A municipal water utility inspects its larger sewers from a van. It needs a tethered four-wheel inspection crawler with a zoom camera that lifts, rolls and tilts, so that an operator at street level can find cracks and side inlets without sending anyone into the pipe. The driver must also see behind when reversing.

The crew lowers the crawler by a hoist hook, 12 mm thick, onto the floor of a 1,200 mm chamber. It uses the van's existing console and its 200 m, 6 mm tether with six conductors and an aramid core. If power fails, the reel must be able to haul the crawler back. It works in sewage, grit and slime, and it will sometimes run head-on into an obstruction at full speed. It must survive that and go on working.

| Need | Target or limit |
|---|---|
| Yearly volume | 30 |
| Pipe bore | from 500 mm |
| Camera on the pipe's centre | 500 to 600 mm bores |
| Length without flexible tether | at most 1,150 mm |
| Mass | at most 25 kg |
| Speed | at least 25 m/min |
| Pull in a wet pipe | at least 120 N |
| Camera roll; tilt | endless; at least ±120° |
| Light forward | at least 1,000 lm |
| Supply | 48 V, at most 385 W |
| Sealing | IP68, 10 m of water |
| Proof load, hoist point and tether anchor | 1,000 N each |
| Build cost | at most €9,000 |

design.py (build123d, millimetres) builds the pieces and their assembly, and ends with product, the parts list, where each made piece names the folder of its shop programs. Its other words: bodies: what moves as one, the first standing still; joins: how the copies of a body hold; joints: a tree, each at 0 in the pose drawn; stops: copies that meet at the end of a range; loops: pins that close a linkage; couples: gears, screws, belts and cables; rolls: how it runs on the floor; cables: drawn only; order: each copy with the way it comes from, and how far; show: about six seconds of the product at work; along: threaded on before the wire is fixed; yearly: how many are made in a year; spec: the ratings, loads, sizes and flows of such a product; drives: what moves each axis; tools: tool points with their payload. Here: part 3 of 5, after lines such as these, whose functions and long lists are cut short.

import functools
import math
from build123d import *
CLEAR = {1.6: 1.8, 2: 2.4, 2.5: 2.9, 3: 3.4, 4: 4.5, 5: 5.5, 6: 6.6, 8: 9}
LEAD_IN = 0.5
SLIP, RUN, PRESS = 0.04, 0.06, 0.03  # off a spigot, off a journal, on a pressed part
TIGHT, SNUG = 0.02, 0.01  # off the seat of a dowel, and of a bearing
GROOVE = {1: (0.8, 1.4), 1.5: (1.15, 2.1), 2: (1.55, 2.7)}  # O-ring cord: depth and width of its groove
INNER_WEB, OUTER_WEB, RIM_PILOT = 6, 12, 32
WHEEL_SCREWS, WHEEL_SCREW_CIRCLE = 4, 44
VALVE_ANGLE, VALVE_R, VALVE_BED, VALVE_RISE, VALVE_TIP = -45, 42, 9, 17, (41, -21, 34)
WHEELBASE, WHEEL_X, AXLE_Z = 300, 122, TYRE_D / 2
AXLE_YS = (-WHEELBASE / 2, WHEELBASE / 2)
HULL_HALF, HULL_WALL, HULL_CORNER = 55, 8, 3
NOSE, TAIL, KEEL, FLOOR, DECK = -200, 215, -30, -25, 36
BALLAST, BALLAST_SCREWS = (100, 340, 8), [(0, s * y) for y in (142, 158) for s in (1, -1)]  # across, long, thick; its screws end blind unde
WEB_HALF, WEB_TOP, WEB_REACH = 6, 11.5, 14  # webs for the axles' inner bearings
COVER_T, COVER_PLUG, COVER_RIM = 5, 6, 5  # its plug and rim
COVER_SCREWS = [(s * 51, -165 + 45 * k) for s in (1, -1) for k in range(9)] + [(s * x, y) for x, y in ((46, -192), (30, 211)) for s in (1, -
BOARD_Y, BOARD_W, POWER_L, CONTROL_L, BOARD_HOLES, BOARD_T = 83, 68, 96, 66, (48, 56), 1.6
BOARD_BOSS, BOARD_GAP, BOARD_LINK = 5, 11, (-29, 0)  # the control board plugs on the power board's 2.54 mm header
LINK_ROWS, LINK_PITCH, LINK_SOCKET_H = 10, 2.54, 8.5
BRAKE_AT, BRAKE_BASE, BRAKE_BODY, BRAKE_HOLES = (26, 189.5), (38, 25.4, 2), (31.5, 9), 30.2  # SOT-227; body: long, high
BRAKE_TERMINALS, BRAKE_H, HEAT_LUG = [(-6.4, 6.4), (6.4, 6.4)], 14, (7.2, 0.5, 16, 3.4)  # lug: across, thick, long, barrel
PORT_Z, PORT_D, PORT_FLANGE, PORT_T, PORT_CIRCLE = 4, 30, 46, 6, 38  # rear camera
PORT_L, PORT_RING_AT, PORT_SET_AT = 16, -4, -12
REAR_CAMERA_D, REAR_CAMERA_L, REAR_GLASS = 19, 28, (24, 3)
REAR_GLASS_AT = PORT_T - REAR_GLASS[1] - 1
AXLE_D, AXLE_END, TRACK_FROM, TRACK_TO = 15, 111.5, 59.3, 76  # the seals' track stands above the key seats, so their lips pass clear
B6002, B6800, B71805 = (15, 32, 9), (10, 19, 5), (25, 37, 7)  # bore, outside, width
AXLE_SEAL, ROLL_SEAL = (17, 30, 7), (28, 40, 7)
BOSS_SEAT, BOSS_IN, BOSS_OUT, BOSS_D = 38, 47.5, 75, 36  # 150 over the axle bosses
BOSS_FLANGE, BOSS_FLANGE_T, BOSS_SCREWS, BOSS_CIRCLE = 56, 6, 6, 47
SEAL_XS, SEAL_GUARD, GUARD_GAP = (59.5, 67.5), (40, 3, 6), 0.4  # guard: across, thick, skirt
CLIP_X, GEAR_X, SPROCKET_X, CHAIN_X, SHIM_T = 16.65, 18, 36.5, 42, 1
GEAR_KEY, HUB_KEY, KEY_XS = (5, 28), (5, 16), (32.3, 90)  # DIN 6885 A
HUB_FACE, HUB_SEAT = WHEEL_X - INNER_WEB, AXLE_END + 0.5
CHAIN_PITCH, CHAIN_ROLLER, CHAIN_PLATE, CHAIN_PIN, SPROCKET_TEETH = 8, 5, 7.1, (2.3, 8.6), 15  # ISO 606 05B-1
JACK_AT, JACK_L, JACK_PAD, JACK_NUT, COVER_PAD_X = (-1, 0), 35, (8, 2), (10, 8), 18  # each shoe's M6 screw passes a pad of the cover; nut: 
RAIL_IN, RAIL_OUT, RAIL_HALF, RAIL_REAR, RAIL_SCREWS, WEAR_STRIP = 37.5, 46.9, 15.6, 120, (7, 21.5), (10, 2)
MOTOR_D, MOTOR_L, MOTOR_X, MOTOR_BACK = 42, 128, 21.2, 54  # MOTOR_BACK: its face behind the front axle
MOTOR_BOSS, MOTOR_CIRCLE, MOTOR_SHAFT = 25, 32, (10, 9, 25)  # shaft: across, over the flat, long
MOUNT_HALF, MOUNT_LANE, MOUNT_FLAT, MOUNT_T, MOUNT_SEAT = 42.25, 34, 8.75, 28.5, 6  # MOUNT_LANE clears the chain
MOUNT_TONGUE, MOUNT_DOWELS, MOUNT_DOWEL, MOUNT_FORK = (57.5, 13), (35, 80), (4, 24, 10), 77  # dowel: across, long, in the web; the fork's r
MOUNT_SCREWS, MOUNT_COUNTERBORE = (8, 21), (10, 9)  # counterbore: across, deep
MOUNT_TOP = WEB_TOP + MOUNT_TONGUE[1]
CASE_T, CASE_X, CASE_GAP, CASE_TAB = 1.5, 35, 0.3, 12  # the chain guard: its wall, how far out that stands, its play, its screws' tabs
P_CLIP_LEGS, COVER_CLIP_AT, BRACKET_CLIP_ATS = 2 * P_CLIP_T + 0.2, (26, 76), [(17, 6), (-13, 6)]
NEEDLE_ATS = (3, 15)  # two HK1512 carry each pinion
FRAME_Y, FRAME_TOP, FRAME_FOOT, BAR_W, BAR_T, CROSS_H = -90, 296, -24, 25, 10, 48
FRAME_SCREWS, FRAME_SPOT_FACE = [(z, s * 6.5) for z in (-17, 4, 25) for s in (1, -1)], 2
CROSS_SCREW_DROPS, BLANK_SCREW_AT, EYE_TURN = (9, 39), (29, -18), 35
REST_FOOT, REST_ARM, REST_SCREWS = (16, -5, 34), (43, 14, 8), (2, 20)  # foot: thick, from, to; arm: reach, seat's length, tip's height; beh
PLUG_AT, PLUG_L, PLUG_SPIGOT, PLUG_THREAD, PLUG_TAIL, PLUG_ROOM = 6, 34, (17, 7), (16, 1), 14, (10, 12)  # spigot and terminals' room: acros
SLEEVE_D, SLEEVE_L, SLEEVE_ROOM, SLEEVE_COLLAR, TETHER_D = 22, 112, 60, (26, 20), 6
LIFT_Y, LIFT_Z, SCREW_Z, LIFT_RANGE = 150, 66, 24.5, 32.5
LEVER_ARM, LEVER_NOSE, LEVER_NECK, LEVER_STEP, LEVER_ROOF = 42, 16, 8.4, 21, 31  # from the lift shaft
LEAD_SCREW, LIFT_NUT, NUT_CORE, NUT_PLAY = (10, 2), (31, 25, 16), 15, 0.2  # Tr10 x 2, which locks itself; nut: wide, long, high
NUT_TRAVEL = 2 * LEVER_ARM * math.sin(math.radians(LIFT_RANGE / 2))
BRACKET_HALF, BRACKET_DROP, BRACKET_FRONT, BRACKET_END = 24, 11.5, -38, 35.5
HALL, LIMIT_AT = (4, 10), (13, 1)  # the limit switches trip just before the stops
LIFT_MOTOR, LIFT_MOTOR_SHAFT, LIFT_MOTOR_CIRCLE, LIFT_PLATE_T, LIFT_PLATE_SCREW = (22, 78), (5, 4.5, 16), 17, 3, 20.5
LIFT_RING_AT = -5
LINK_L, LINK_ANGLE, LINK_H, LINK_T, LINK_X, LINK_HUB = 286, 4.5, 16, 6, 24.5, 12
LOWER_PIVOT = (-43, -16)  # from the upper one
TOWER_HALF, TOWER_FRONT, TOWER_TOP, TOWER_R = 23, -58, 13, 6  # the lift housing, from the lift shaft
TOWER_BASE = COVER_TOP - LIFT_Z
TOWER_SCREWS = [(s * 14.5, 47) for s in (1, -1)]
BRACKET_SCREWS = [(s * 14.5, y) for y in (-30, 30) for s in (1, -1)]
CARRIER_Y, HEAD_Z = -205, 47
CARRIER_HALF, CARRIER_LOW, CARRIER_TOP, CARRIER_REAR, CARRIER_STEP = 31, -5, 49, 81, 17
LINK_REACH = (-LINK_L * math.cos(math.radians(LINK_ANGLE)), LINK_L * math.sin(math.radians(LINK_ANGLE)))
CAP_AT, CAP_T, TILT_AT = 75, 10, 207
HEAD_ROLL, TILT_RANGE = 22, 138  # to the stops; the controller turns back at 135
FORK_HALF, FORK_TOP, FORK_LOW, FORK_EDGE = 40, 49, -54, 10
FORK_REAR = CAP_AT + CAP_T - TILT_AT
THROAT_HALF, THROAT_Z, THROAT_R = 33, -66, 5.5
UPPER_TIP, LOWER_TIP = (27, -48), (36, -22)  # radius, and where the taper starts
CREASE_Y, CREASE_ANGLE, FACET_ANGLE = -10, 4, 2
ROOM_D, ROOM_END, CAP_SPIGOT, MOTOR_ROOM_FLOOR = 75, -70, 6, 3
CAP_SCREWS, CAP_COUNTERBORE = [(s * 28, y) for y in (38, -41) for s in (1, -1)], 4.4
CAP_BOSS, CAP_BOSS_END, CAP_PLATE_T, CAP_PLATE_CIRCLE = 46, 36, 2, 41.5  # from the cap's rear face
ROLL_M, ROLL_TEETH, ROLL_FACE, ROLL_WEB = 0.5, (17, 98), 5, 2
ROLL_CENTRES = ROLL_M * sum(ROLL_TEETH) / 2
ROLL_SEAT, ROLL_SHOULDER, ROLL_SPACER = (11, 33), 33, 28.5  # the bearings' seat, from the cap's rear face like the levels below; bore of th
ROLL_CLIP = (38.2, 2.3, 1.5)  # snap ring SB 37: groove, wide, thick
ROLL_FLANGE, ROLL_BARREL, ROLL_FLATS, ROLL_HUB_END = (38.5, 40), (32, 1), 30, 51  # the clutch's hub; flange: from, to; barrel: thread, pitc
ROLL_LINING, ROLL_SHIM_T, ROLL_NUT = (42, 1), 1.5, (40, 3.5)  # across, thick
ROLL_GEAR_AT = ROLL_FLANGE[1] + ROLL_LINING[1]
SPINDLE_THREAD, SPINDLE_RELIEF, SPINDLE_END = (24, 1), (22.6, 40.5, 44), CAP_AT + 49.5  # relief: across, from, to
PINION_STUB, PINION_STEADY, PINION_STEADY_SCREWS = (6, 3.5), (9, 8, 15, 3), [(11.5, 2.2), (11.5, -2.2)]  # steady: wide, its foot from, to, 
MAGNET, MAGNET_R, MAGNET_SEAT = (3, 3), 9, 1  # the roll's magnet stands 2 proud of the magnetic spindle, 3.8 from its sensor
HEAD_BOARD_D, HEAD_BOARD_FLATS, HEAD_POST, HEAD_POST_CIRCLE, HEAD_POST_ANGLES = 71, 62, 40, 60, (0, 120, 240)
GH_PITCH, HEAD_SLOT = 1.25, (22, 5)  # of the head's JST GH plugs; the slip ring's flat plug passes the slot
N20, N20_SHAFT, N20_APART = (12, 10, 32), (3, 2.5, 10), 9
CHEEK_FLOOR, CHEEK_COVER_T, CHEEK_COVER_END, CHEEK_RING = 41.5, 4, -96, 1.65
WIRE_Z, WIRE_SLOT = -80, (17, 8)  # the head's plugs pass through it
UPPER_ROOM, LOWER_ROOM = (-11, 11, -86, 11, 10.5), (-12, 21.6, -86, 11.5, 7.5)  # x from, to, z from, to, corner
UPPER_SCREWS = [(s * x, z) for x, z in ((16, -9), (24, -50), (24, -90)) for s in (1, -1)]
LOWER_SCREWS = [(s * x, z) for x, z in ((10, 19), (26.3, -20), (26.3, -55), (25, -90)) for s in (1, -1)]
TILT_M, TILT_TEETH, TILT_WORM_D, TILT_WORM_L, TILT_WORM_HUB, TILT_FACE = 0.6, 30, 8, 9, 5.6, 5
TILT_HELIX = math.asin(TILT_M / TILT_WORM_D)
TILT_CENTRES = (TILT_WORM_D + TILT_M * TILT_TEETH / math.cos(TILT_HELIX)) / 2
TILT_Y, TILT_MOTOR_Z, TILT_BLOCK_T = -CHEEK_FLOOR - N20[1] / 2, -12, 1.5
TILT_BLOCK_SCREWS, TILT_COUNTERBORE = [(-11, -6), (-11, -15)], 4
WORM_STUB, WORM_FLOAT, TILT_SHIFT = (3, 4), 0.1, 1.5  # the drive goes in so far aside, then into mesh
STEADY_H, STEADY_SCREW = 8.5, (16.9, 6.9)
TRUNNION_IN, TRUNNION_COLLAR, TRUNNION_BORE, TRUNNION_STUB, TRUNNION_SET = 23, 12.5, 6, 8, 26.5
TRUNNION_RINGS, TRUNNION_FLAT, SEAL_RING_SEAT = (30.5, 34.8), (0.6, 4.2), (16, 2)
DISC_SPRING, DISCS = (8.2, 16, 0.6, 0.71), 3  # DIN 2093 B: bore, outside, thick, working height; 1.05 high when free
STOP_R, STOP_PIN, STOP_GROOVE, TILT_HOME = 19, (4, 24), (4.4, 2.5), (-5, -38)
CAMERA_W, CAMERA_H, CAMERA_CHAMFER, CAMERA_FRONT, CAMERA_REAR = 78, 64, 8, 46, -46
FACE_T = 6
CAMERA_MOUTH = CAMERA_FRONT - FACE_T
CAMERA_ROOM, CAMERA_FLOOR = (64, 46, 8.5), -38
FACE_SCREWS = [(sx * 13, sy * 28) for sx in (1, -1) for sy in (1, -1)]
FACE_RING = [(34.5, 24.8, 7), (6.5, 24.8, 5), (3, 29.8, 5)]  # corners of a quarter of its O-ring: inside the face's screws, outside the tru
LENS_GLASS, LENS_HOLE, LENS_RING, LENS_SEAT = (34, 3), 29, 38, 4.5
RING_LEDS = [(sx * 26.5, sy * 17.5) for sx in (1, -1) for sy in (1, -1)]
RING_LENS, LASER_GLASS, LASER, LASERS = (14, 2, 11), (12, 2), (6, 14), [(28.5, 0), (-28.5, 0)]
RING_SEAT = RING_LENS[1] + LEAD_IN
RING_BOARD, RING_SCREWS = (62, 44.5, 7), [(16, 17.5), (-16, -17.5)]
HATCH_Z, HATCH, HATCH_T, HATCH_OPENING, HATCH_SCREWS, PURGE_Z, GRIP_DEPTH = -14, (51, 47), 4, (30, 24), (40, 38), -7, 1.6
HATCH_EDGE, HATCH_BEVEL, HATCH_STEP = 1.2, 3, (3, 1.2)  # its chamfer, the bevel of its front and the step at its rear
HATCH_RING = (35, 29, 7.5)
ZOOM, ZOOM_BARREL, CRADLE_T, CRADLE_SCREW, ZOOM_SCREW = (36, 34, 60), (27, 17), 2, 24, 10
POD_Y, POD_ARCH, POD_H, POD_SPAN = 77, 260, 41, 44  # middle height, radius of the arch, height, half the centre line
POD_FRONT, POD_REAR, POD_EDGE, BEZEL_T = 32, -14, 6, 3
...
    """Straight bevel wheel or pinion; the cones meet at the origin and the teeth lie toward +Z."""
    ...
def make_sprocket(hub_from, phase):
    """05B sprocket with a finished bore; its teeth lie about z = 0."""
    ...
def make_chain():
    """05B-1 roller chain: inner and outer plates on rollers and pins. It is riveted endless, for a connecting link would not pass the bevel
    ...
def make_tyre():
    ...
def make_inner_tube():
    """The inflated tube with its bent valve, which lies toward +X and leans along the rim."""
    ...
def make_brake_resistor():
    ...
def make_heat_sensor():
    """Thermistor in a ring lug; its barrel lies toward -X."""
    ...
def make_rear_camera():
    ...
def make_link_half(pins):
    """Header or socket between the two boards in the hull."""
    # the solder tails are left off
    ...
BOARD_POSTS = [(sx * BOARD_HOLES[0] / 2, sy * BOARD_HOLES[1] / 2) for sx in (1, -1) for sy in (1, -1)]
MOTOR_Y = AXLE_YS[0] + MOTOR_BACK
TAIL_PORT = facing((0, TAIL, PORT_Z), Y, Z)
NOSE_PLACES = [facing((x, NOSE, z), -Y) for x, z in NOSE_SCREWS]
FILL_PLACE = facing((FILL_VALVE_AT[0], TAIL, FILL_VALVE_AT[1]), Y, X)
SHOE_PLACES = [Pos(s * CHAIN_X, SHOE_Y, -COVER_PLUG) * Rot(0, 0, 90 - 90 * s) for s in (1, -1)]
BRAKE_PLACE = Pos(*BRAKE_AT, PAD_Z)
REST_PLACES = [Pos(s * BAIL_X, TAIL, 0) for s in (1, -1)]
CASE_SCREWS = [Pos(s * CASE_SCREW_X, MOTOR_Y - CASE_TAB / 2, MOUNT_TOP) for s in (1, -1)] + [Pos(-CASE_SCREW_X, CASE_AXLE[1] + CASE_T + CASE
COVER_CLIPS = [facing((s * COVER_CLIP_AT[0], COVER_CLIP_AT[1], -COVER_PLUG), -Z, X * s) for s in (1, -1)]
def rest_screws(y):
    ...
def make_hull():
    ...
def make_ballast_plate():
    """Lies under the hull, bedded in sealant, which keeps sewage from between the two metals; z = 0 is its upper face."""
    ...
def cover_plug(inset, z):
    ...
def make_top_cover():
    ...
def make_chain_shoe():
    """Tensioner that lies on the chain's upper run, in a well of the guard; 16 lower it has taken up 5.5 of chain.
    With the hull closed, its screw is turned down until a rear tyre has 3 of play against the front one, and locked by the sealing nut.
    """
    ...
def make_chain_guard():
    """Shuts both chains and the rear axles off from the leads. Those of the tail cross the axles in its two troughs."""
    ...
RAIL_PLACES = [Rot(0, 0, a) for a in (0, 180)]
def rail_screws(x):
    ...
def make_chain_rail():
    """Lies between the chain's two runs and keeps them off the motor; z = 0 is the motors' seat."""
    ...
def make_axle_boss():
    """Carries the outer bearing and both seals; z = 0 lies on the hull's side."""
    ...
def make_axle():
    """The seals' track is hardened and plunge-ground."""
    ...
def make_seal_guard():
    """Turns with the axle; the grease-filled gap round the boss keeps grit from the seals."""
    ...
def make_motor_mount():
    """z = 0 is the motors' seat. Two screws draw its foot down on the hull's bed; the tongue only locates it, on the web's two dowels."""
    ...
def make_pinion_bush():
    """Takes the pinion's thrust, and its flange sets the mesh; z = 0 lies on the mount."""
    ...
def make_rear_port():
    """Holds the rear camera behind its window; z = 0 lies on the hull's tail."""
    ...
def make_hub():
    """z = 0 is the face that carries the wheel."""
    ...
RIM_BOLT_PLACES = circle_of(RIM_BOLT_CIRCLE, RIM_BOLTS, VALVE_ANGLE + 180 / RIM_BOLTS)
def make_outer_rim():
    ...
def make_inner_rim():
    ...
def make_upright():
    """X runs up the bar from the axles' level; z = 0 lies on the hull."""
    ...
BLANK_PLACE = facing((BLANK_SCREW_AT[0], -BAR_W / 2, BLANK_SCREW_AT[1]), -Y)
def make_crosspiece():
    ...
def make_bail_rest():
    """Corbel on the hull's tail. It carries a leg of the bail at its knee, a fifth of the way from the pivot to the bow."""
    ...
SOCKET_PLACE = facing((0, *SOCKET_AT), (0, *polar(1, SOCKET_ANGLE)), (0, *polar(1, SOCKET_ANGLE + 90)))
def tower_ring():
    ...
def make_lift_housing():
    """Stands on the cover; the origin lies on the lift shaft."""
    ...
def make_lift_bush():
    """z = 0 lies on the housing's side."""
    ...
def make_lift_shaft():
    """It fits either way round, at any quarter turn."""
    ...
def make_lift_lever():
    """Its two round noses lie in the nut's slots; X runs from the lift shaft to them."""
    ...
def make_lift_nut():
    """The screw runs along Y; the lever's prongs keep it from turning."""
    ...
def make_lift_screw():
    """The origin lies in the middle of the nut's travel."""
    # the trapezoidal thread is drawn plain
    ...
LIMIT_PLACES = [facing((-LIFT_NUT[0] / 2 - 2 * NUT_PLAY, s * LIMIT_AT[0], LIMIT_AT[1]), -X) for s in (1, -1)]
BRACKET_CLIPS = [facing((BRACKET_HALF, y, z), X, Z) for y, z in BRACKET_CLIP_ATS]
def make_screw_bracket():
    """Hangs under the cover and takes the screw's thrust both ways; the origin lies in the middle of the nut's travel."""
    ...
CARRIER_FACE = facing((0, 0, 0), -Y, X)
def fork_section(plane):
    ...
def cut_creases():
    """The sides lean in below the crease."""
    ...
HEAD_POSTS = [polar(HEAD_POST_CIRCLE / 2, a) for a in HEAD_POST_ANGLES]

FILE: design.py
def motor_room():
    return pad(-10, 10, -ROLL_CENTRES - 5.5, -ROLL_CENTRES + 5.5, 4.5, Plane.XY.offset(MOTOR_ROOM_FLOOR))


def make_fork_cap():
    """Closes the fork and carries the roll bearings; z = 0 is its rear face.

    A head-on bump goes from its own shoulder through the two angular contact bearings, which stand back to back and bear 8 kN, to the spindle's shoulder.
    """
    face, seal = CAP_T + CAP_SPIGOT, ROLL_SEAL[2] + 0.3
    with BuildPart() as cap:
        extrude(fork_section(Plane.XY), CAP_T)
        cut_creases()
        revolve(turned((0, CAP_T), (ROOM_D - RUN, CAP_T), *ring_groove(ROOM_D, CAP_T + CAP_SPIGOT / 2, 1.5, RUN), (ROOM_D - RUN, face, -LEAD_IN), (CAP_BOSS, face), (CAP_BOSS, CAP_BOSS_END), (0, CAP_BOSS_END)), Axis.Z)
        drill(underneath([(0, 0)], 0), ROLL_SHOULDER, CAP_BOSS_END)
        drill(underneath([(0, 0)], 0), ROLL_SEAL[1], seal, LEAD_IN)
        drill(underneath([(0, 0)], seal), B71805[1], ROLL_SEAT[1] - seal)
        drill([Pos(0, 0, ROLL_SEAT[0])], ROLL_CLIP[0], ROLL_CLIP[2] + 0.1)  # groove for the snap ring
        extrude(motor_room(), face - MOTOR_ROOM_FLOOR, mode=Mode.SUBTRACT)  # room for the roll motor's tail
        tap(on_top(circle_of(CAP_PLATE_CIRCLE, 4, 45), CAP_BOSS_END), 2, 5)
        tap(on_top(HEAD_POSTS, face), 3, 7)
        screws = underneath(CAP_SCREWS, 0)
        drill(screws, CLEAR[4], CAP_T)
        drill(screws, 8, CAP_COUNTERBORE)
    return cap.part


def make_bearing_spacer(outer=True):
    """The outer and the inner one are faced to the same length, which keeps the bearings' preload."""
    length = ROLL_SEAT[1] - ROLL_SEAT[0] - 2 * B71805[2]
    bore, d = (ROLL_SPACER + 1.5, B71805[1] - 0.2) if outer else (B71805[0] + 0.1, ROLL_SPACER)
    with BuildPart() as spacer:
        revolve(turned((bore, 0), (d, 0, -0.3), (d, length, -0.3), (bore, length)), Axis.Z)
    return spacer.part


def make_roll_motor_plate():
    """Carries the roll motor and its pinion's steady."""
    with BuildPart() as plate:
        with BuildSketch() as plan:
            Circle(CAP_BOSS / 2 + 1.5)
            add(pad(-8.5, PINION_STEADY[2], -ROLL_CENTRES - 5.5, 0, 3))
            fillet([v for v in plan.vertices() if abs(math.hypot(v.X, v.Y) - CAP_BOSS / 2 - 1.5) < 0.01 and v.Y < -1], 3)
            Circle(17, mode=Mode.SUBTRACT)
        extrude(amount=CAP_PLATE_T)
        motor = Pos(0, -ROLL_CENTRES, CAP_PLATE_T)
        drill([motor], 4.2, CAP_PLATE_T)
        drill([motor * Pos(at) for at in circle_of(N20_APART, 2)], CLEAR[1.6], CAP_PLATE_T)
        drill([motor * Pos(at) for at in PINION_STEADY_SCREWS], 2, CAP_PLATE_T)
        countersink(on_top(circle_of(CAP_PLATE_CIRCLE, 4, 45), CAP_PLATE_T), 2, CAP_PLATE_T)
    return plate.part


ROLL_SET_AT = (SPINDLE_RELIEF[1] + SPINDLE_RELIEF[2]) / 2


def roll_flats(play=0):
    with BuildSketch() as plan:
        Circle((ROLL_BARREL[0] + play) / 2)
        Rectangle(ROLL_FLATS + play, ROLL_LINING[0], mode=Mode.INTERSECT)
    return plan.sketch


def make_roll_hub():
    """Screwed on the spindle against the bearings' inner rings and locked by a set screw. Its flange is the clutch's fixed face."""
    (back, face), barrel, m, start, step = ROLL_FLANGE, ROLL_BARREL[0], SPINDLE_THREAD[0], ROLL_SEAT[1], SPINDLE_RELIEF[2]
    with BuildPart() as hub:
        revolve(turned((B71805[0] + SLIP, start, -0.3), (ROLL_SPACER, start), (ROLL_SPACER, back), (ROLL_LINING[0], back), (ROLL_LINING[0], face), (barrel, face), (barrel, ROLL_HUB_END, -LEAD_IN),
                       (m, ROLL_HUB_END), (m, step), (B71805[0] + SLIP, step)), Axis.Z)
        with BuildSketch(Plane.XY.offset(face + 0.2)):
            Circle(barrel)
            Rectangle(ROLL_FLATS, ROLL_LINING[0], mode=Mode.SUBTRACT)  # flats for a spanner, which also key the shim
        extrude(amount=ROLL_HUB_END - face, mode=Mode.SUBTRACT)
        drill([facing((ROLL_FLATS / 2, 0, ROLL_SET_AT), X)], 3, 4)
    return hub.part


def make_roll_shim():
    """The clutch's pressure plate; the hub's flats keep it from turning."""
    with BuildPart() as shim:
        Cylinder(ROLL_LINING[0] / 2, ROLL_SHIM_T, align=UP)
        extrude(roll_flats(0.2), ROLL_SHIM_T, mode=Mode.SUBTRACT)
    return shim.part


def make_roll_nut():
    """Sets the clutch, against a torque gauge, before the pinion is fitted."""
    d, thick = ROLL_NUT
    with BuildPart() as nut:
        revolve(turned((ROLL_BARREL[0], 0), (d, 0), (d, thick, -LEAD_IN), (ROLL_BARREL[0], thick)), Axis.Z)
        drill([facing((0, d / 2, thick / 2), Y)], 2, 5)
        drill(on_sides([(0, thick / 2)], d / 2), 1.5, 2)  # for a pin spanner
    return nut.part


def roll_gear_blank():
    tip, bore, recess = ROLL_M * (ROLL_TEETH[1] + 2), ROLL_BARREL[0] + SLIP, ROLL_LINING[0] + 1
    return turned((bore, 0), (tip, 0), (tip, ROLL_FACE), (recess, ROLL_FACE, -0.3), (recess, ROLL_WEB), (bore, ROLL_WEB))


def make_roll_gear():
    """Two dry linings grip its web with 70 N. It slips at 1.1 N m, which is 0.19 N m at the motor's gearbox."""
    with BuildPart() as gear:
        revolve(roll_gear_blank(), Axis.Z)
        cut_teeth(ROLL_M, ROLL_TEETH[1], -1, ROLL_FACE + 1, 0.05)
    return gear.part


PINION_L = ROLL_FACE + PINION_STUB[1]
PINION_STEADY_H = ROLL_GEAR_AT + PINION_L - CAP_BOSS_END - CAP_PLATE_T


def roll_pinion_blank():
    tip, stub = ROLL_M * (ROLL_TEETH[0] + 2), PINION_STUB[0] - RUN
    return turned((0, 0), (tip, 0), (tip, ROLL_FACE), (stub, ROLL_FACE), (stub, PINION_L, -0.3), (0, PINION_L))


def make_roll_pinion():
    with BuildPart() as pinion:
        revolve(roll_pinion_blank(), Axis.Z)
        cut_teeth(ROLL_M, ROLL_TEETH[0], -1, ROLL_FACE + 1, 0.05)
        extrude(d_section(N20_SHAFT, 0.04), ROLL_FACE, mode=Mode.SUBTRACT)
        drill([Pos(0, 0, PINION_L)], CLEAR[3], PINION_STUB[1])
    return pinion.part


def make_pinion_steady():
    """Carries the roll pinion's free end; the origin lies on the motor's plate, under the pinion."""
    wide, foot, end, arm = PINION_STEADY
    with BuildPart() as steady:
        extrude(outline([(end, -wide / 2, 1), (end, wide / 2, 1), (-wide / 2, wide / 2, 4), (-wide / 2, -wide / 2, 4)]), PINION_STEADY_H, dir=Z)
        slab(-wide, foot, -wide, wide, 0, PINION_STEADY_H - arm, Mode.SUBTRACT)
        drill([Pos(0, 0, PINION_STEADY_H)], PINION_STUB[0], arm)
        drill(on_top(PINION_STEADY_SCREWS, PINION_STEADY_H), CLEAR[2], PINION_STEADY_H)
    return steady.part

# ---- Fork and tilt joint
def cheek_plan(tip, y, inset=0, rear=FORK_REAR):
    """A cheek seen from above: straight sides that taper to a round tip about the tilt axis."""
    radius, knee = tip
    slope = math.atan2(knee, FORK_HALF) + math.acos(radius / math.hypot(knee, FORK_HALF))
    half, (x, z) = FORK_HALF - inset, polar(radius - inset, math.degrees(slope))
    knee = z - (half - x) / math.tan(slope)
    with BuildSketch(level(y)) as plan:
        with BuildLine():
            Polyline((-x, z), (-half, knee), (-half, rear), (half, rear), (half, knee), (x, z))
            ThreePointArc((x, z), (0, radius - inset), (-x, z))
        make_face()
        fillet([v for v in plan.vertices() if abs(v.Y - knee) < 0.01], 60 - inset)
        if inset:
            fillet(plan.vertices().group_by(Axis.Y)[0], 5)
    return plan.sketch


def cheek_places(points, y):
    return [facing((x, y, z), Y * math.copysign(1, y), X) for x, z in points]


def cheek_ring(room):
    """Middle line of the O-ring round a cheek's room."""
    x0, x1, z0, z1, corner = room
    return pad(x0 - CHEEK_RING, x1 + CHEEK_RING, z0 - CHEEK_RING, z1 + CHEEK_RING, corner + CHEEK_RING)


def wire_slot(y):
    return pad(-WIRE_SLOT[0] / 2, WIRE_SLOT[0] / 2, WIRE_Z - WIRE_SLOT[1] / 2, WIRE_Z + WIRE_SLOT[1] / 2, 3.1, level(y))


def make_fork():
    with BuildPart() as fork:
        for tip, y in ((UPPER_TIP, FORK_TOP), (LOWER_TIP, FORK_LOW)):
            extrude(cheek_plan(tip, 0), abs(y), dir=(0, y, 0))
        extrude(pad(-THROAT_HALF, THROAT_HALF, THROAT_Z, -THROAT_Z, THROAT_R, Plane.YZ), FORK_HALF, both=True, mode=Mode.SUBTRACT)
        for face in (fork.faces().sort_by(Axis.Y)[k] for k in (0, -1)):
            fillet([e for e in face.edges() if e.center().Z > FORK_REAR + 1], FORK_EDGE)
        cut_creases()
        for s in (1, -1):
            with Locations(Pos(s * FORK_HALF, CREASE_Y, THROAT_Z) * Rot(0, 0, -s * CREASE_ANGLE) * Rot(0, s * (90 - FACET_ANGLE), 0)):
                Box(TILT_AT, -2 * FORK_LOW, FORK_EDGE, align=UP, mode=Mode.SUBTRACT)  # from the throat on, the lower cheek's sides draw in
        drill(underneath([(0, 0)], FORK_REAR), ROOM_D, ROOM_END - FORK_REAR, LEAD_IN)
        tap(underneath(CAP_SCREWS, FORK_REAR), 4, 8)
        for room, screws, y in ((UPPER_ROOM, UPPER_SCREWS, FORK_TOP), (LOWER_ROOM, LOWER_SCREWS, FORK_LOW)):
            floor = math.copysign(CHEEK_FLOOR, y)
            extrude(pad(*room, level(y)), y - floor, dir=-Y, mode=Mode.SUBTRACT)
            extrude(face_groove(cheek_ring(room), level(y)), math.copysign(GROOVE[1.5][0], y), dir=-Y, mode=Mode.SUBTRACT)
            drill(cheek_places([(0, 0)], floor), B6800[1] - SNUG, CHEEK_FLOOR - THROAT_HALF - SEAL_RING_SEAT[1], 0.3)
            drill(cheek_places([(0, 0)], floor), SEAL_RING_SEAT[0], CHEEK_FLOOR - THROAT_HALF)
            extrude(wire_slot(floor), math.copysign(6, y), dir=-Y, mode=Mode.SUBTRACT)
            tap(cheek_places(screws, y), 2.5, 5.5)
        tap(cheek_places([(TILT_CENTRES + x, TILT_MOTOR_Z + z) for x, z in TILT_BLOCK_SCREWS], -CHEEK_FLOOR), 2.5, 5)
        tap(cheek_places([STEADY_SCREW], -CHEEK_FLOOR), 2, 4.5)
        drill(cheek_places([(0, STOP_R)], FORK_LOW), STOP_PIN[0] - TIGHT, -FORK_LOW - THROAT_HALF)
        drill(cheek_places([TILT_HOME], -CHEEK_FLOOR), HALL[0] + 0.1, CHEEK_FLOOR - THROAT_HALF - 1)  # the home sensor looks through the wall
    return fork.part


def make_seal_ring():
    """Pressed down on a shoulder in the cheek, under its bearing; the trunnion's O-ring runs in it."""
    (seat, step), flange, bore, length = SEAL_RING_SEAT, B6800[1] - 0.2, B6800[0] + 0.1, CHEEK_FLOOR - B6800[2] - THROAT_HALF
    with BuildPart() as ring:
        revolve(turned((bore, 0), (seat + PRESS, 0, -0.3), (seat + PRESS, step), (flange, step), (flange, length), (15, length), (14.2, length - 0.4), (bore, length - 0.4, -0.4)), Axis.Z)
    return ring.part


def cheek_cover_plan(upper, y):
    return cheek_plan(UPPER_TIP if upper else LOWER_TIP, y, FORK_EDGE, CHEEK_COVER_END)


def make_upper_cover():
    """Closes the upper cheek's wire way and carries the lamp pod on its post; y = 0 is its underside."""
    post = facing((0, -FORK_TOP, POST_Z), Y, Z)
    with BuildPart() as cover:
        extrude(cheek_cover_plan(True, 0), CHEEK_COVER_T, dir=Y)
        revolve(post * turned((0, FORK_TOP), (POST_D, FORK_TOP), (POST_D, POST_TOP), (POST_SPIGOT - SLIP, POST_TOP), *ring_groove(POST_SPIGOT, POST_RING_AT, 1.5),
                              (POST_SPIGOT - SLIP, POST_END, -LEAD_IN), (0, POST_END)), Axis(post))
        with Locations(post * Pos(POST_SPIGOT / 2, 0, POST_SET_AT)):
            Box(POST_SPIGOT - 2 * POST_FLAT, POST_SPIGOT, POST_FLAT_H, mode=Mode.SUBTRACT)  # flat for the pod's set screw
        drill([post * Pos(0, 0, POST_END)], POST_BORE, POST_END - FORK_TOP)
        drill(cheek_places(POST_DOWELS, POST_TOP - FORK_TOP), POST_DOWEL[0] - TIGHT, POST_DOWEL[1] / 2)
        countersink(cheek_places(UPPER_SCREWS, CHEEK_COVER_T), 2.5, CHEEK_COVER_T)
    return cover.part


def make_lower_cover():
    with BuildPart() as cover:
        extrude(cheek_cover_plan(False, 0), CHEEK_COVER_T, dir=-Y)
        chamfer(cover.faces().sort_by(Axis.Y)[0].edges(), 0.6)
        countersink(cheek_places(LOWER_SCREWS, -CHEEK_COVER_T), 2.5, CHEEK_COVER_T)
    return cover.part


def trunnion_section():
    """Shank of a trunnion, from inside the camera out to its collar."""
    d = B6800[0]
    return [(d - 0.02, TRUNNION_IN, -LEAD_IN), *[p for z in TRUNNION_RINGS for p in ring_groove(d, z, 1, 0.02)], (d - 0.02, CHEEK_FLOOR - B6800[2] - 0.3), (d, CHEEK_FLOOR - B6800[2]), (d, CHEEK_FLOOR), (TRUNNION_COLLAR, CHEEK_FLOOR)]


def cut_trunnion_flat():
    with Locations((B6800[0] / 2, 0, TRUNNION_SET)):
        Box(2 * TRUNNION_FLAT[0], B6800[0], TRUNNION_FLAT[1], mode=Mode.SUBTRACT)


def make_wire_trunnion():
    with BuildPart() as trunnion:
        revolve(turned((TRUNNION_BORE, TRUNNION_IN, -LEAD_IN), *trunnion_section(), (TRUNNION_COLLAR, CHEEK_FLOOR + 1.5, -0.3), (TRUNNION_BORE, CHEEK_FLOOR + 1.5, -1)), Axis.Z)
        cut_trunnion_flat()
    return trunnion.part


CLUTCH_AT = -TILT_Y + TILT_FACE / 2
STUB_END = CLUTCH_AT + DISCS * DISC_SPRING[3]


def make_drive_trunnion():
    """Three disc springs in series press the worm wheel on its collar with 410 N; it slips at 0.6 N m."""
    collar, seat, stub = DISC_SPRING[1], CLUTCH_AT - TILT_FACE, TRUNNION_STUB - 0.03
    with BuildPart() as trunnion:
        revolve(turned((0, TRUNNION_IN), *trunnion_section(), (TRUNNION_COLLAR, CHEEK_FLOOR + 0.5), (collar, CHEEK_FLOOR + 0.5), (collar, seat, -0.3), (stub, seat), (stub, STUB_END, -0.2), (0, STUB_END)), Axis.Z)
        cut_trunnion_flat()
        tap([Pos(0, 0, STUB_END)], 3, 6.5)
    return trunnion.part


def make_tilt_wheel():
    with BuildPart() as wheel:
        Cylinder(TILT_CENTRES - TILT_WORM_D / 2 + TILT_M, TILT_FACE)
        cut_teeth(TILT_M, TILT_TEETH, -TILT_FACE / 2 - 0.5, TILT_FACE / 2 + 0.5, 0.06, TILT_HELIX)
        drill([Pos(0, 0, TILT_FACE / 2)], TRUNNION_STUB, TILT_FACE)
    return wheel.part


TILT_WORM_END = TILT_MOTOR_Z + TILT_BLOCK_T + WORM_FLOAT
TILT_SET_AT = TILT_WORM_END + 2.5


def tilt_worm_blank():
    half, hub, tip, bore = TILT_WORM_L / 2, TILT_WORM_HUB, TILT_WORM_D + 2 * TILT_M, N20_SHAFT[0] + 0.02
    stub, end, floor = WORM_STUB[0] - RUN, half + WORM_STUB[1], TILT_MOTOR_Z + N20_SHAFT[2] + 1
    return turned((bore, TILT_WORM_END), (hub, TILT_WORM_END, -0.2), (hub, -half), (tip, -half, -0.5), (tip, half, -0.5), (stub, half), (stub, end, -0.3), (0, end), (0, floor), (bore, floor))


def make_tilt_worm():
    with BuildPart() as worm:
        revolve(tilt_worm_blank(), Axis.Z)
        cut_worm(TILT_M, TILT_WORM_D, TILT_HELIX, TILT_WORM_L)
        drill([facing((3, 0, TILT_SET_AT), X)], 2, 2.5)
    return worm.part


def make_worm_steady():
    """Carries the tilt worm's free end and passes its thrust to the cheek's wall; the origin lies on the tilt axis."""
    _, side, _, front, corner = LOWER_ROOM
    rear, left, side = TILT_WORM_L / 2 + WORM_FLOAT, TILT_CENTRES - 3.6, side - TILT_SHIFT - 0.1
    with BuildPart() as steady:
        with BuildSketch(level(-CHEEK_FLOOR)):
            add(pad(-side, side, -front, front, corner))
            with Locations((left, rear)):
                Rectangle(side, front, align=Align.MIN, mode=Mode.INTERSECT)
        extrude(amount=STEADY_H)
        fillet(steady.edges().filter_by(Axis.Y).group_by(Axis.Z)[0], LEAD_IN)
        drill([facing((TILT_CENTRES, TILT_Y, rear), -Z)], WORM_STUB[0], front)
        drill(cheek_places([STEADY_SCREW], -CHEEK_FLOOR - STEADY_H), CLEAR[2], STEADY_H)
    return steady.part


def make_tilt_motor_block():
    """The origin lies on the motor's face."""
    w, h, _ = N20
    with BuildPart() as block:
        extrude(outline([(w / 2 + 1, 0), (w / 2 + 1, TILT_BLOCK_T), (-15, TILT_BLOCK_T, 1), (-15, -19, 1), (-w / 2 - 1.6, -19, 1), (-w / 2 - 1.6, 0, 1.6)], level(h / 2)), h, dir=-Y)
        drill([Pos(0, 0, TILT_BLOCK_T)], 4.2, TILT_BLOCK_T)
        drill(on_top(circle_of(N20_APART, 2), TILT_BLOCK_T), CLEAR[1.6], TILT_BLOCK_T)
        screws = cheek_places(TILT_BLOCK_SCREWS, -h / 2)
        drill(screws, CLEAR[2.5], h)
        drill(screws, 5, TILT_COUNTERBORE)
    return block.part


# ---- Camera
def camera_section(z):
    return outline([(sx * CAMERA_W / 2, sy * CAMERA_H / 2, -CAMERA_CHAMFER) for sx, sy in ((1, 1), (-1, 1), (-1, -1), (1, -1))], Plane.XY.offset(z))


def camera_room(z):
    w, h, r = CAMERA_ROOM
    return pad(-w / 2, w / 2, -h / 2, h / 2, r, Plane.XY.offset(z))


HATCH_PLACES = [facing((s * CAMERA_W / 2, 0, HATCH_Z), X * s, Z) for s in (1, -1)]
HATCH_HOLES = [(sx * HATCH_SCREWS[0] / 2, sy * HATCH_SCREWS[1] / 2) for sx in (1, -1) for sy in (1, -1)]


def hatch_opening(plane):
    return pad(-HATCH_OPENING[0] / 2, HATCH_OPENING[0] / 2, -HATCH_OPENING[1] / 2, HATCH_OPENING[1] / 2, 5, plane)


def hatch_ring():
    long, high, corner = HATCH_RING
    return pad(-long / 2, long / 2, -high / 2, high / 2, corner)


def face_ring():
    half = FACE_RING + [(-x, y, r) for x, y, r in FACE_RING[::-1]]
    return outline(half + [(-x, -y, r) for x, y, r in half])


def stop_groove():
    """Its ends meet the fork's pin at the ends of the tilt's range."""
    half = TILT_RANGE - math.degrees((STOP_GROOVE[0] - STOP_PIN[0]) / 2 / STOP_R)
    with BuildSketch(level(-CAMERA_H / 2)) as groove:
        SlotArc(Edge.make_three_point_arc(*[polar(STOP_R, 90 + s * half) for s in (-1, 0, 1)]), STOP_GROOVE[0])
    return groove.sketch


def make_camera_housing():
    """Faceplate and hatches close on it metal to metal, over O-rings in its grooves."""
    wall = (CAMERA_W - CAMERA_ROOM[0]) / 2
    with BuildPart() as housing:
        extrude(camera_section(CAMERA_REAR), CAMERA_MOUTH - CAMERA_REAR)
        chamfer(housing.faces().sort_by(Axis.Z)[0].edges(), 2)
        extrude(camera_room(CAMERA_FLOOR), CAMERA_MOUTH - CAMERA_FLOOR, mode=Mode.SUBTRACT)
        drill([facing((0, s * CAMERA_H / 2, 0), Y * s) for s in (1, -1)], B6800[0], CAMERA_H / 2, 0.3)
        extrude(stop_groove(), STOP_GROOVE[1], dir=Y, mode=Mode.SUBTRACT)
        drill(cheek_places([TILT_HOME], -CAMERA_H / 2), MAGNET[0] + 0.1, MAGNET[1])  # for the home magnet
        set_screws = on_top(circle_of(2 * TRUNNION_SET, 2, 90), CAMERA_MOUTH)
        drill(set_screws, 3, CAMERA_MOUTH)
        drill(set_screws, CLEAR[3], CAMERA_MOUTH - 14)
        extrude(face_groove(face_ring(), Plane.XY.offset(CAMERA_MOUTH)), -GROOVE[1.5][0], mode=Mode.SUBTRACT)
        tap(on_top(FACE_SCREWS, CAMERA_MOUTH), 2.5, 7)
        tap(on_top(circle_of(2 * CRADLE_SCREW, 2), CAMERA_FLOOR), 2.5, 4.8)
        for place in HATCH_PLACES:
            extrude(hatch_opening(Plane(place)), -wall - 1, mode=Mode.SUBTRACT)
            extrude(face_groove(hatch_ring(), Plane(place)), -GROOVE[1.5][0], mode=Mode.SUBTRACT)
            tap([place * Pos(at) for at in HATCH_HOLES], 2, 4.6)
    return housing.part


def make_faceplate():
    """z = 0 is its back."""
    with BuildPart() as face:
        extrude(camera_section(0), FACE_T)
        chamfer(face.faces().sort_by(Axis.Z)[-1].edges(), 1)
        drill([Pos(0, 0, FACE_T)], LENS_GLASS[0] + 0.1, LENS_SEAT, (LENS_RING - LENS_GLASS[0]) / 2 - 0.5)
        drill([Pos(0, 0, FACE_T)], LENS_HOLE, FACE_T)
        drill(on_top(RING_LEDS, FACE_T), RING_LENS[0], RING_SEAT, LEAD_IN)
        drill(on_top(RING_LEDS, FACE_T), RING_LENS[2], FACE_T)
        drill(on_top(LASERS, FACE_T), LASER_GLASS[0] + 0.1, RING_SEAT, LEAD_IN)
        drill(on_top(LASERS, FACE_T), LASER[0] + 0.1, FACE_T)
        countersink(on_top(FACE_SCREWS, FACE_T), 2.5, FACE_T)
        tap(underneath(RING_SCREWS, 0), 2, 4.1)
    return face.part


def hatch_grip(side):
    return outline([(22.5, side * 4, 1.4), (6, side * 4, 1.4), (17, side * 16, 1.4)], Plane.XY.offset(HATCH_T))  # round corners


def hatch_step():
    return pad(-HATCH[0] / 2 - 4, HATCH_STEP[0] - HATCH[0] / 2, -HATCH[1] / 2 - 4, HATCH[1] / 2 + 4, 1, Plane.XY.offset(HATCH_T))


def make_hatch():
    """Raised side cover of the camera, with a bevelled front, two wedge-shaped grips and a purge port; +X is forward."""
    front, half = HATCH[0] / 2, HATCH[1] / 2
    with BuildPart() as hatch:
        extrude(pad(-front, front, -half, half, 2), HATCH_T)
        chamfer(hatch.faces().sort_by(Axis.Z)[-1].edges(), HATCH_EDGE)
        extrude(outline([(front, HATCH_T), (front - HATCH_BEVEL, HATCH_T), (front, HATCH_T - HATCH_BEVEL)], Plane.XZ), half, both=True, mode=Mode.SUBTRACT)
        extrude(hatch_step(), -HATCH_STEP[1], mode=Mode.SUBTRACT)
        for s in (1, -1):
            extrude(hatch_grip(s), GRIP_DEPTH, dir=-Z, mode=Mode.SUBTRACT)
        drill([Pos(PURGE_Z, 0, HATCH_T)], 3, HATCH_T)
        countersink(on_top(HATCH_HOLES, HATCH_T), 2, HATCH_T)
    return hatch.part


def make_zoom_cradle():
    with BuildPart() as cradle:
        extrude(pad(-CRADLE_SCREW - 5, CRADLE_SCREW + 5, -14, 14, 5), CRADLE_T)
        drill(on_top(circle_of(2 * CRADLE_SCREW, 2), CRADLE_T), CLEAR[2.5], CRADLE_T)
        countersink(underneath(circle_of(2 * ZOOM_SCREW, 2), 0), 2, CRADLE_T)
    return cradle.part


# ---- Lamp pod; the origin lies on the roll axis
def on_arch(along, up=0):
    x, y = polar(POD_ARCH + up, 90 - math.degrees(along / POD_ARCH))
    return x, y + POD_Y - POD_ARCH


def pod_plan(inset, z):
    with BuildSketch(Plane.XY.offset(z)) as plan:
        SlotArc(Edge.make_three_point_arc(on_arch(-POD_SPAN), on_arch(0), on_arch(POD_SPAN)), POD_H - 2 * inset)
    return plan.sketch


BEZEL_SCREWS = [on_arch(x, s * BEZEL_LAND) for x in POD_BOARD_SCREWS + (0,) for s in (1, -1)] + [on_arch(s * (POD_SPAN + BEZEL_LAND)) for s in (1, -1)]
POD_BOARD_HOLES = [on_arch(x) for x in POD_BOARD_SCREWS]


def plug_room():
    return pad(-9, 9, POD_Y - 8, POD_Y + 9, 4.5, Plane.XY.offset(POST_Z - 4))


def pod_groove():
    return face_groove(pod_plan(POD_RING, 0), Plane.XY.offset(POD_MOUTH))


def make_lamp_pod():
    with BuildPart() as pod:
        extrude(pod_plan(0, POD_REAR), POD_MOUTH - POD_REAR, dir=Z)
        fillet(pod.faces().sort_by(Axis.Z)[0].edges(), POD_EDGE)
        extrude(pod_plan(POD_WALL, POD_FLOOR), POD_MOUTH - POD_FLOOR, dir=Z, mode=Mode.SUBTRACT)
        extrude(plug_room(), POD_MOUTH, dir=Z, mode=Mode.SUBTRACT)  # room for the lead's plug
        extrude(pod_groove(), GROOVE[1.5][0], dir=-Z, mode=Mode.SUBTRACT)
        with Locations(facing((0, POST_TOP, POST_Z), -Y)):
            Cylinder(POST_D / 2 + 0.2, 6, align=UP, mode=Mode.SUBTRACT)  # seat on the post
        drill([facing((0, POST_TOP, POST_Z), -Y)], POST_SPIGOT, POD_Y - 4 - POST_TOP, 0.8)
        drill([facing((x, POST_TOP, z), -Y) for x, z in POST_DOWELS], POST_DOWEL[0] + 0.1, POST_DOWEL[1] / 2 + 1)
        drill([Pos(0, POST_SET_AT, POD_FLOOR)], 3, POD_FLOOR - POST_Z)
        tap(on_top(BEZEL_SCREWS, POD_MOUTH), 2, 5.5)
        tap(on_top(POD_BOARD_HOLES, POD_FLOOR), 2, 5.5)
    return pod.part


def make_pod_bezel():
    with BuildPart() as bezel:
        extrude(pod_plan(BEZEL_INSET, 0), BEZEL_T, dir=Z)
        drill(on_top([on_arch(x) for x in POD_LEDS], BEZEL_T), POD_LENS[0], BEZEL_T)
        countersink(on_top(BEZEL_SCREWS, BEZEL_T), 2, BEZEL_T)
    return bezel.part


# ---- Boards
def make_hull_board(length):
    """Outline of the power board and of the control board."""
    with BuildPart() as board:
        extrude(pad(-BOARD_W / 2, BOARD_W / 2, -length / 2, length / 2, 3), BOARD_T)
        drill(on_top(BOARD_POSTS, BOARD_T), 3.2, BOARD_T)
    return board.part


def make_head_board():
    """The slip ring's lead comes through its slot to a socket on the open face; the others pass its flats while the roll unit is pushed into the fork."""
    with BuildPart() as board:
        with BuildSketch():
            Circle(HEAD_BOARD_D / 2)
            Rectangle(2 * HEAD_BOARD_D, HEAD_BOARD_FLATS, mode=Mode.INTERSECT)
            SlotOverall(*HEAD_SLOT, mode=Mode.SUBTRACT)
        extrude(amount=BOARD_T)
        drill(on_top(HEAD_POSTS, BOARD_T), 3.2, BOARD_T)
    return board.part


def make_ring_board():
    w, h, r = RING_BOARD
    with BuildPart() as board:
        extrude(pad(-w / 2, w / 2, -h / 2, h / 2, r), BOARD_T)
        drill([Pos(0, 0, BOARD_T)], LENS_HOLE, BOARD_T)
        for x, _ in LASERS:
            extrude(pad(x - 4 - 4 * (x < 0), x + 4 + 4 * (x > 0), -4, 4, 2), BOARD_T, mode=Mode.SUBTRACT)
        drill(on_top(RING_SCREWS, BOARD_T), 2.2, BOARD_T)
    return board.part


def make_pod_board():
    with BuildPart() as board:
        extrude(pod_plan(POD_WALL + 0.5, 0), BOARD_T, dir=Z)
        drill(on_top(POD_BOARD_HOLES, BOARD_T), 2.2, BOARD_T)
    return board.part


# ---- Where things sit
FLIP = Rot(180, 0, 0)
BODY = Pos(0, 0, AXLE_Z)
COVER = BODY * Pos(0, 0, DECK)
AXLES = [BODY * place for place in on_sides([(y, 0) for y in AXLE_YS], 0)]  # left front, left rear, right front, right rear
WHEELS = [axle * Pos(0, 0, WHEEL_X) for axle in AXLES]
MOUNT = BODY * facing((0, MOTOR_Y, 0), -Y, X)
MOTORS = [BODY * facing((s * MOTOR_X, MOTOR_Y, 0), -Y, X * s) for s in (1, -1)]
PINIONS = [BODY * facing((s * MOTOR_X, AXLE_YS[0], 0), Y, X * s) for s in (1, -1)]
SHOES = [COVER * place for place in SHOE_PLACES]
PORT = BODY * TAIL_PORT
BRAKE = BODY * BRAKE_PLACE
HEAT_SENSOR = BRAKE * Pos(-BRAKE_HOLES / 2, 0, BRAKE_BASE[2])
POWER_BOARD = BODY * Pos(0, BOARD_Y, FLOOR + BOARD_BOSS)
CONTROL_BOARD = POWER_BOARD * Pos(0, 0, BOARD_T + BOARD_GAP)
UPRIGHTS = [BODY * place for place in on_sides([(FRAME_Y, 0)], HULL_HALF)]
CROSS = BODY * Pos(0, FRAME_Y, FRAME_TOP)
LIFT = BODY * Pos(0, LIFT_Y, LIFT_Z)
LEVER = LIFT * facing((0, 0, 0), X, -Z) * Rot(0, 0, LIFT_RANGE / 2)
SCREW = BODY * facing((0, LIFT_Y, SCREW_Z), Y, Z)
BRACKET = BODY * Pos(0, LIFT_Y, SCREW_Z)
P_CLIPS = [COVER * clip for clip in COVER_CLIPS] + [BRACKET * clip for clip in BRACKET_CLIPS]  # for the head's lead, the limit switches' and twice the tether's
LIFT_DRIVE = SCREW * Pos(0, 0, BRACKET_FRONT - LIFT_PLATE_T)
UPPER = LIFT * facing((0, 0, 0), -X, (0, *LINK_REACH))
LOWERS = [LIFT * facing((s * LINK_X, *LOWER_PIVOT), X * s, (0, *LINK_REACH)) for s in (1, -1)]
GUARD = UPPER * facing((0, LINK_H / 2, 0), Y, X)
SOCKET = LIFT * SOCKET_PLACE
SLEEVE = SOCKET * Pos(0, 0, PLUG_AT + PLUG_L)
BOOT = SLEEVE * Pos(0, 0, SLEEVE_L + 5)
CARRIER = BODY * Pos(0, CARRIER_Y, HEAD_Z)
PLATES = [CARRIER * facing((s * CARRIER_HALF, 0, 0), X * s, Y * s) for s in (1, -1)]
NECK = CARRIER * CARRIER_FACE
ROLL = NECK * Pos(0, 0, CAP_AT)
CAP = ROLL * Rot(0, 0, HEAD_ROLL)
ROLL_DRIVE = CAP * Pos(0, -ROLL_CENTRES, CAP_BOSS_END)
ROLL_SHAFT = ROLL_DRIVE * Rot(0, 0, (HEAD_ROLL - 90) * (1 + ROLL_TEETH[1] / ROLL_TEETH[0]) - HEAD_ROLL)  # in mesh
HEAD_BOARD = CAP * Pos(0, 0, CAP_T + CAP_SPIGOT + HEAD_POST + BOARD_T) * FLIP
FORK = NECK * Rot(0, 0, HEAD_ROLL) * Pos(0, 0, TILT_AT)
TRUNNIONS = [FORK * facing((0, 0, 0), Y * s, Z) for s in (1, -1)]
TILT_DRIVE = FORK * Pos(TILT_CENTRES, TILT_Y, TILT_MOTOR_Z)
TILT_WORM = FORK * Pos(TILT_CENTRES, TILT_Y, 0) * Rot(0, 0, 180)
UPPER_COVER, LOWER_COVER = FORK * Pos(0, FORK_TOP, 0), FORK * Pos(0, FORK_LOW, 0)
FACE = FORK * Pos(0, 0, CAMERA_MOUTH)
HATCHES = [FORK * place for place in HATCH_PLACES]
CRADLE = FORK * Pos(0, 0, CAMERA_FLOOR)
BEZEL = FORK * Pos(0, 0, POD_MOUTH)
IN_GROOVE = Pos(0, 0, -GROOVE[1.5][0] / 2)


def out(z):
    return Pos(0, 0, z)


def spread(bases, places):
    return [base * place for base in (bases if isinstance(bases, list) else [bases]) for place in places]


def set_on(places, piece):
    return [place * piece for place in places]


if __name__ == "__main__":
    assembly = Compound(children=[
        BODY * make_hull(),  # Hull-1
        BODY * Pos(0, 0, KEEL) * make_ballast_plate(),  # Ballast plate-1
        *set_on(spread(BODY, underneath(BALLAST_SCREWS, KEEL - BALLAST[2])), make_screw(10642, 5, 16)),  # Ballast screw
        COVER * make_top_cover(),  # Top cover-1
        COVER * out(-COVER_PLUG / 2) * make_cord_ring(cover_plug(0.55, 0), 2),  # Cover O-ring-1
        *set_on(spread(COVER, on_top(COVER_SCREWS, COVER_T)), make_screw(7380, 4, 12)),  # Cover screw
        *set_on(spread(BODY, REST_PLACES), make_bail_rest()),  # Bail rest
        *set_on(spread(spread(BODY, REST_PLACES), rest_screws(REST_FOOT[0])), make_screw(4762, 4, 20)),  # Rest screw
        *set_on(spread(BODY, NOSE_PLACES), make_screw(10642, 4, 8)),  # Nose screw
        *set_on(SHOES, make_chain_shoe()),  # Chain shoe
        *set_on(spread(SHOES, underneath([JACK_AT], 0)), make_disc(*JACK_PAD)),  # Shoe pad
        *set_on(spread(SHOES, on_top([JACK_AT], JACK_L)), make_screw(4026, 6, JACK_L)),  # Shoe screw
        *set_on(spread(SHOES, on_top([JACK_AT], COVER_PLUG + COVER_T)), make_sealing_nut()),  # Shoe nut
        BODY * make_chain_guard(),  # Chain guard-1
        *set_on(spread(spread(BODY, CASE_SCREWS), [out(CASE_T)]), make_screw(7380, 3, 6)),  # Chain guard screw
        *set_on(P_CLIPS, make_p_clip()),  # Lead clip
        *set_on(spread(P_CLIPS, [out(P_CLIP_LEGS)]), make_screw(7380, 4, 8)),  # Clip screw
        BRAKE * make_brake_resistor(),  # Brake resistor-1
        HEAT_SENSOR * make_heat_sensor(),  # Heat sensor-1
        *set_on([HEAT_SENSOR * out(HEAT_LUG[1]), HEAT_SENSOR * Pos(BRAKE_HOLES, 0)], make_screw(4762, 4, 6)),  # Resistor screw
        *set_on(spread(MOUNT, RAIL_PLACES), make_chain_rail()),  # Chain rail
        *set_on(spread(spread(MOUNT, RAIL_PLACES), rail_screws(RAIL_OUT)), make_screw(10642, 4, 10)),  # Rail screw
        *set_on([BODY * Pos(s * (RAIL_OUT - WEAR_STRIP[0] / 2), 0, FLOOR) for s in (1, -1)], make_strip(WEAR_STRIP[0], WHEELBASE, WEAR_STRIP[1])),  # Wear strip
        *set_on(spread(AXLES, [out(HULL_HALF)]), make_axle_boss()),  # Axle boss
        *set_on(spread(AXLES, [out((BOSS_IN + HULL_HALF) / 2)]), make_o_ring(35.5, 1.5)),  # Boss O-ring
        *set_on(spread(AXLES, on_top(circle_of(BOSS_CIRCLE, BOSS_SCREWS, 30), HULL_HALF + BOSS_FLANGE_T)), make_screw(4762, 4, 10)),  # Boss screw
        *set_on(spread(AXLES, [out(SEAL_XS[0] + AXLE_SEAL[2]) * FLIP, out(SEAL_XS[1])]), make_shaft_seal(AXLE_SEAL)),  # Axle seal
        *set_on(spread(AXLES, [out(BOSS_IN)]), make_bearing_ring(B6002, True)),  # Axle bearing outer ring
        *set_on(spread(AXLES, [out(BOSS_IN)]), make_bearing_ring(B6002, False)),  # Axle bearing inner ring

        *set_on(spread(AXLES, [out(WEB_HALF - B6800[2])]), make_bearing_ring(B6800, True)),  # Web bearing outer ring
        *set_on(spread(AXLES, [out(WEB_HALF - B6800[2])]), make_bearing_ring(B6800, False)),  # Web bearing inner ring
        *set_on(AXLES, make_axle()),  # Axle
        *set_on(spread(AXLES, [Pos(AXLE_D / 2, 0, KEY_XS[0])]), make_key(GEAR_KEY)),  # Axle key
        *set_on(spread(AXLES, [Pos(AXLE_D / 2, 0, KEY_XS[1])]), make_key(HUB_KEY)),  # Hub key
        *set_on(spread(AXLES, [out(TRACK_TO)]), make_seal_guard()),  # Seal guard
        *set_on(spread(AXLES, [out(BOSS_IN - SHIM_T)]), make_ring(AXLE_D + 0.1, 20, SHIM_T)),  # Axle shim
        *set_on(spread(AXLES, [out(GEAR_X - 1.3)]), make_clip(12, 23, 1.3, 10.4)),  # Axle clip
        *set_on(spread(AXLES[::2], [out(MOTOR_X)]), make_bevel(True)),  # Bevel wheel
        *set_on(spread(AXLES[::2], [out(CHAIN_X)]), make_sprocket(SPROCKET_X, 0)),  # Front sprocket
        *set_on(spread(AXLES[1::2], [out(CHAIN_X)]), make_sprocket(GEAR_X, 180 / SPROCKET_TEETH)),  # Rear sprocket
        *set_on([BODY * facing((s * CHAIN_X, 0, 0), X, Y) for s in (1, -1)], make_chain()),  # Chain
        MOUNT * make_motor_mount(),  # Motor mount-1
        *set_on([MOUNT * facing((0, MOUNT_TOP - MOUNT_COUNTERBORE[1], z), Y) for z in MOUNT_SCREWS], make_screw(4762, 5, 40)),  # Mount screw
        *set_on([MOUNT * facing((0, WEB_TOP - MOUNT_DOWEL[2], z), Y) for z in MOUNT_DOWELS], make_disc(*MOUNT_DOWEL[:2])),  # Mount dowel
        *set_on(spread(MOTORS, [out(z) for z in NEEDLE_ATS]), make_needle_bearing_cup()),  # Needle bearing cup
        *set_on(spread(MOTORS, [out(z) for z in NEEDLE_ATS]), make_needle_bearing_needles()),  # Needle bearing needles
        *set_on(spread(MOTORS, [out(MOUNT_T)]), make_pinion_bush()),  # Pinion bush
        *set_on(MOTORS, make_gear_motor(MOTOR_D, MOTOR_L, MOTOR_BOSS, MOTOR_CIRCLE, 4, 4, MOTOR_SHAFT, 45)),  # Drive motor
        *set_on(MOTORS, make_motor_shaft(MOTOR_SHAFT)),  # Drive motor shaft
        *set_on(spread(MOTORS, on_top(circle_of(MOTOR_CIRCLE, 4, 45), MOUNT_SEAT)), make_screw(4762, 4, 12)),  # Motor screw
        *set_on(PINIONS, make_bevel(False)),  # Bevel pinion
        *set_on(spread(AXLES, [out(HUB_FACE)]), make_hub()),  # Hub
        *set_on(spread(AXLES, [out(HUB_SEAT)]), make_ring(8.4, 24, 2)),  # Hub washer
        *set_on(spread(AXLES, [out(HUB_SEAT + 2)]), make_screw(7380, 8, 12)),  # Hub screw
        *set_on(WHEELS, make_tyre()),  # Tyre
        *set_on(spread(WHEELS, [Rot(0, 0, VALVE_ANGLE)]), make_inner_tube()),  # Inner tube
        *set_on(WHEELS, make_outer_rim()),  # Outer rim
        *set_on(spread(WHEELS, [FLIP]), make_inner_rim()),  # Inner rim
        *set_on(spread(WHEELS, underneath(RIM_BOLT_PLACES, -INNER_WEB)), make_screw(4762, 5, 12)),  # Rim bolt
        *set_on(spread(WHEELS, on_top(circle_of(WHEEL_SCREW_CIRCLE, WHEEL_SCREWS), OUTER_WEB)), make_screw(10642, 5, 30)),  # Wheel screw
        PORT * make_rear_port(),  # Rear port-1
        PORT * out(PORT_RING_AT) * make_o_ring(27.5, 1.5),  # Port O-ring-1
        PORT * out(REAR_GLASS_AT) * make_disc(*REAR_GLASS),  # Rear window-1
        PORT * out(REAR_GLASS_AT) * make_rear_camera(),  # Rear camera-1
        PORT * facing(((REAR_CAMERA_D - SLIP) / 2 + 5, 0, PORT_SET_AT), X) * make_screw(4026, 3, 5),  # Port set screw-1
        *set_on(spread(PORT, on_top(circle_of(PORT_CIRCLE, 4, 45), PORT_T)), make_screw(4762, 3, 10)),  # Port screw
        BODY * FILL_PLACE * make_fill_valve(),  # Fill valve-1
        POWER_BOARD * Pos(*BOARD_LINK, BOARD_T) * make_link_half(True),  # Link header-1
        CONTROL_BOARD * Pos(*BOARD_LINK, -LINK_SOCKET_H) * make_link_half(False),  # Link socket-1
        POWER_BOARD * make_hull_board(POWER_L),  # Power board-1
        CONTROL_BOARD * make_hull_board(CONTROL_L),  # Control board-1
        *set_on(spread(POWER_BOARD, on_top(BOARD_POSTS, BOARD_T)), make_standoff(BOARD_GAP)),  # Board post
        *set_on(spread(CONTROL_BOARD, on_top(BOARD_POSTS, BOARD_T)), make_screw(7380, 3, 6)),  # Board screw
        *set_on(UPRIGHTS, make_upright()),  # Upright
        *set_on(spread(UPRIGHTS, on_top(FRAME_SCREWS, BAR_T - FRAME_SPOT_FACE)), make_screw(4762, 4, 12)),  # Frame screw
        CROSS * make_crosspiece(),  # Crosspiece-1
        *set_on(spread(UPRIGHTS, on_top([(FRAME_TOP - drop, 0) for drop in CROSS_SCREW_DROPS], BAR_T)), make_screw(10642, 4, 20)),  # Crosspiece screw
        CROSS * BLANK_PLACE * make_screw(10642, 4, 8),  # Blanking screw-1
        CROSS * Rot(0, 0, EYE_TURN) * make_eye_bolt(),  # Eye bolt-1
        LIFT * make_lift_housing(),  # Lift housing-1
        LIFT * out(TOWER_BASE + GROOVE[1.5][0] / 2) * make_cord_ring(tower_ring()),  # Housing O-ring-1
        *set_on(spread(LIFT, underneath(TOWER_SCREWS, TOWER_BASE - COVER_T)), make_screw(4762, 4, 12)),  # Housing screw
        *set_on(spread(LIFT, on_sides([(0, 0)], TOWER_HALF)), make_lift_bush()),  # Lift bush
        *set_on(spread(LIFT, on_sides([(0, 0)], TOWER_HALF + LIFT_RING_AT)), make_o_ring(12.5, 1.5)),  # Lift O-ring
        LEVER * make_lift_shaft(),  # Lift shaft-1
        LEVER * make_lift_lever(),  # Lift lever-1
        LEVER * Pos(LEVER_ARM, 0, -LIFT_NUT[0] / 2) * make_disc(*MAGNET),  # Lift magnet-1
        BRACKET * make_screw_bracket(),  # Screw bracket-1
        *set_on(spread(BRACKET, underneath(BRACKET_SCREWS, -BRACKET_DROP)), make_screw(4762, 4, 35)),  # Bracket screw
        *set_on(spread(BRACKET, LIMIT_PLACES), make_disc(*HALL)),  # Limit switch
        BRACKET * Pos(0, NUT_TRAVEL / 2, 0) * make_lift_nut(),  # Lift nut-1
        SCREW * make_lift_screw(),  # Lift screw-1
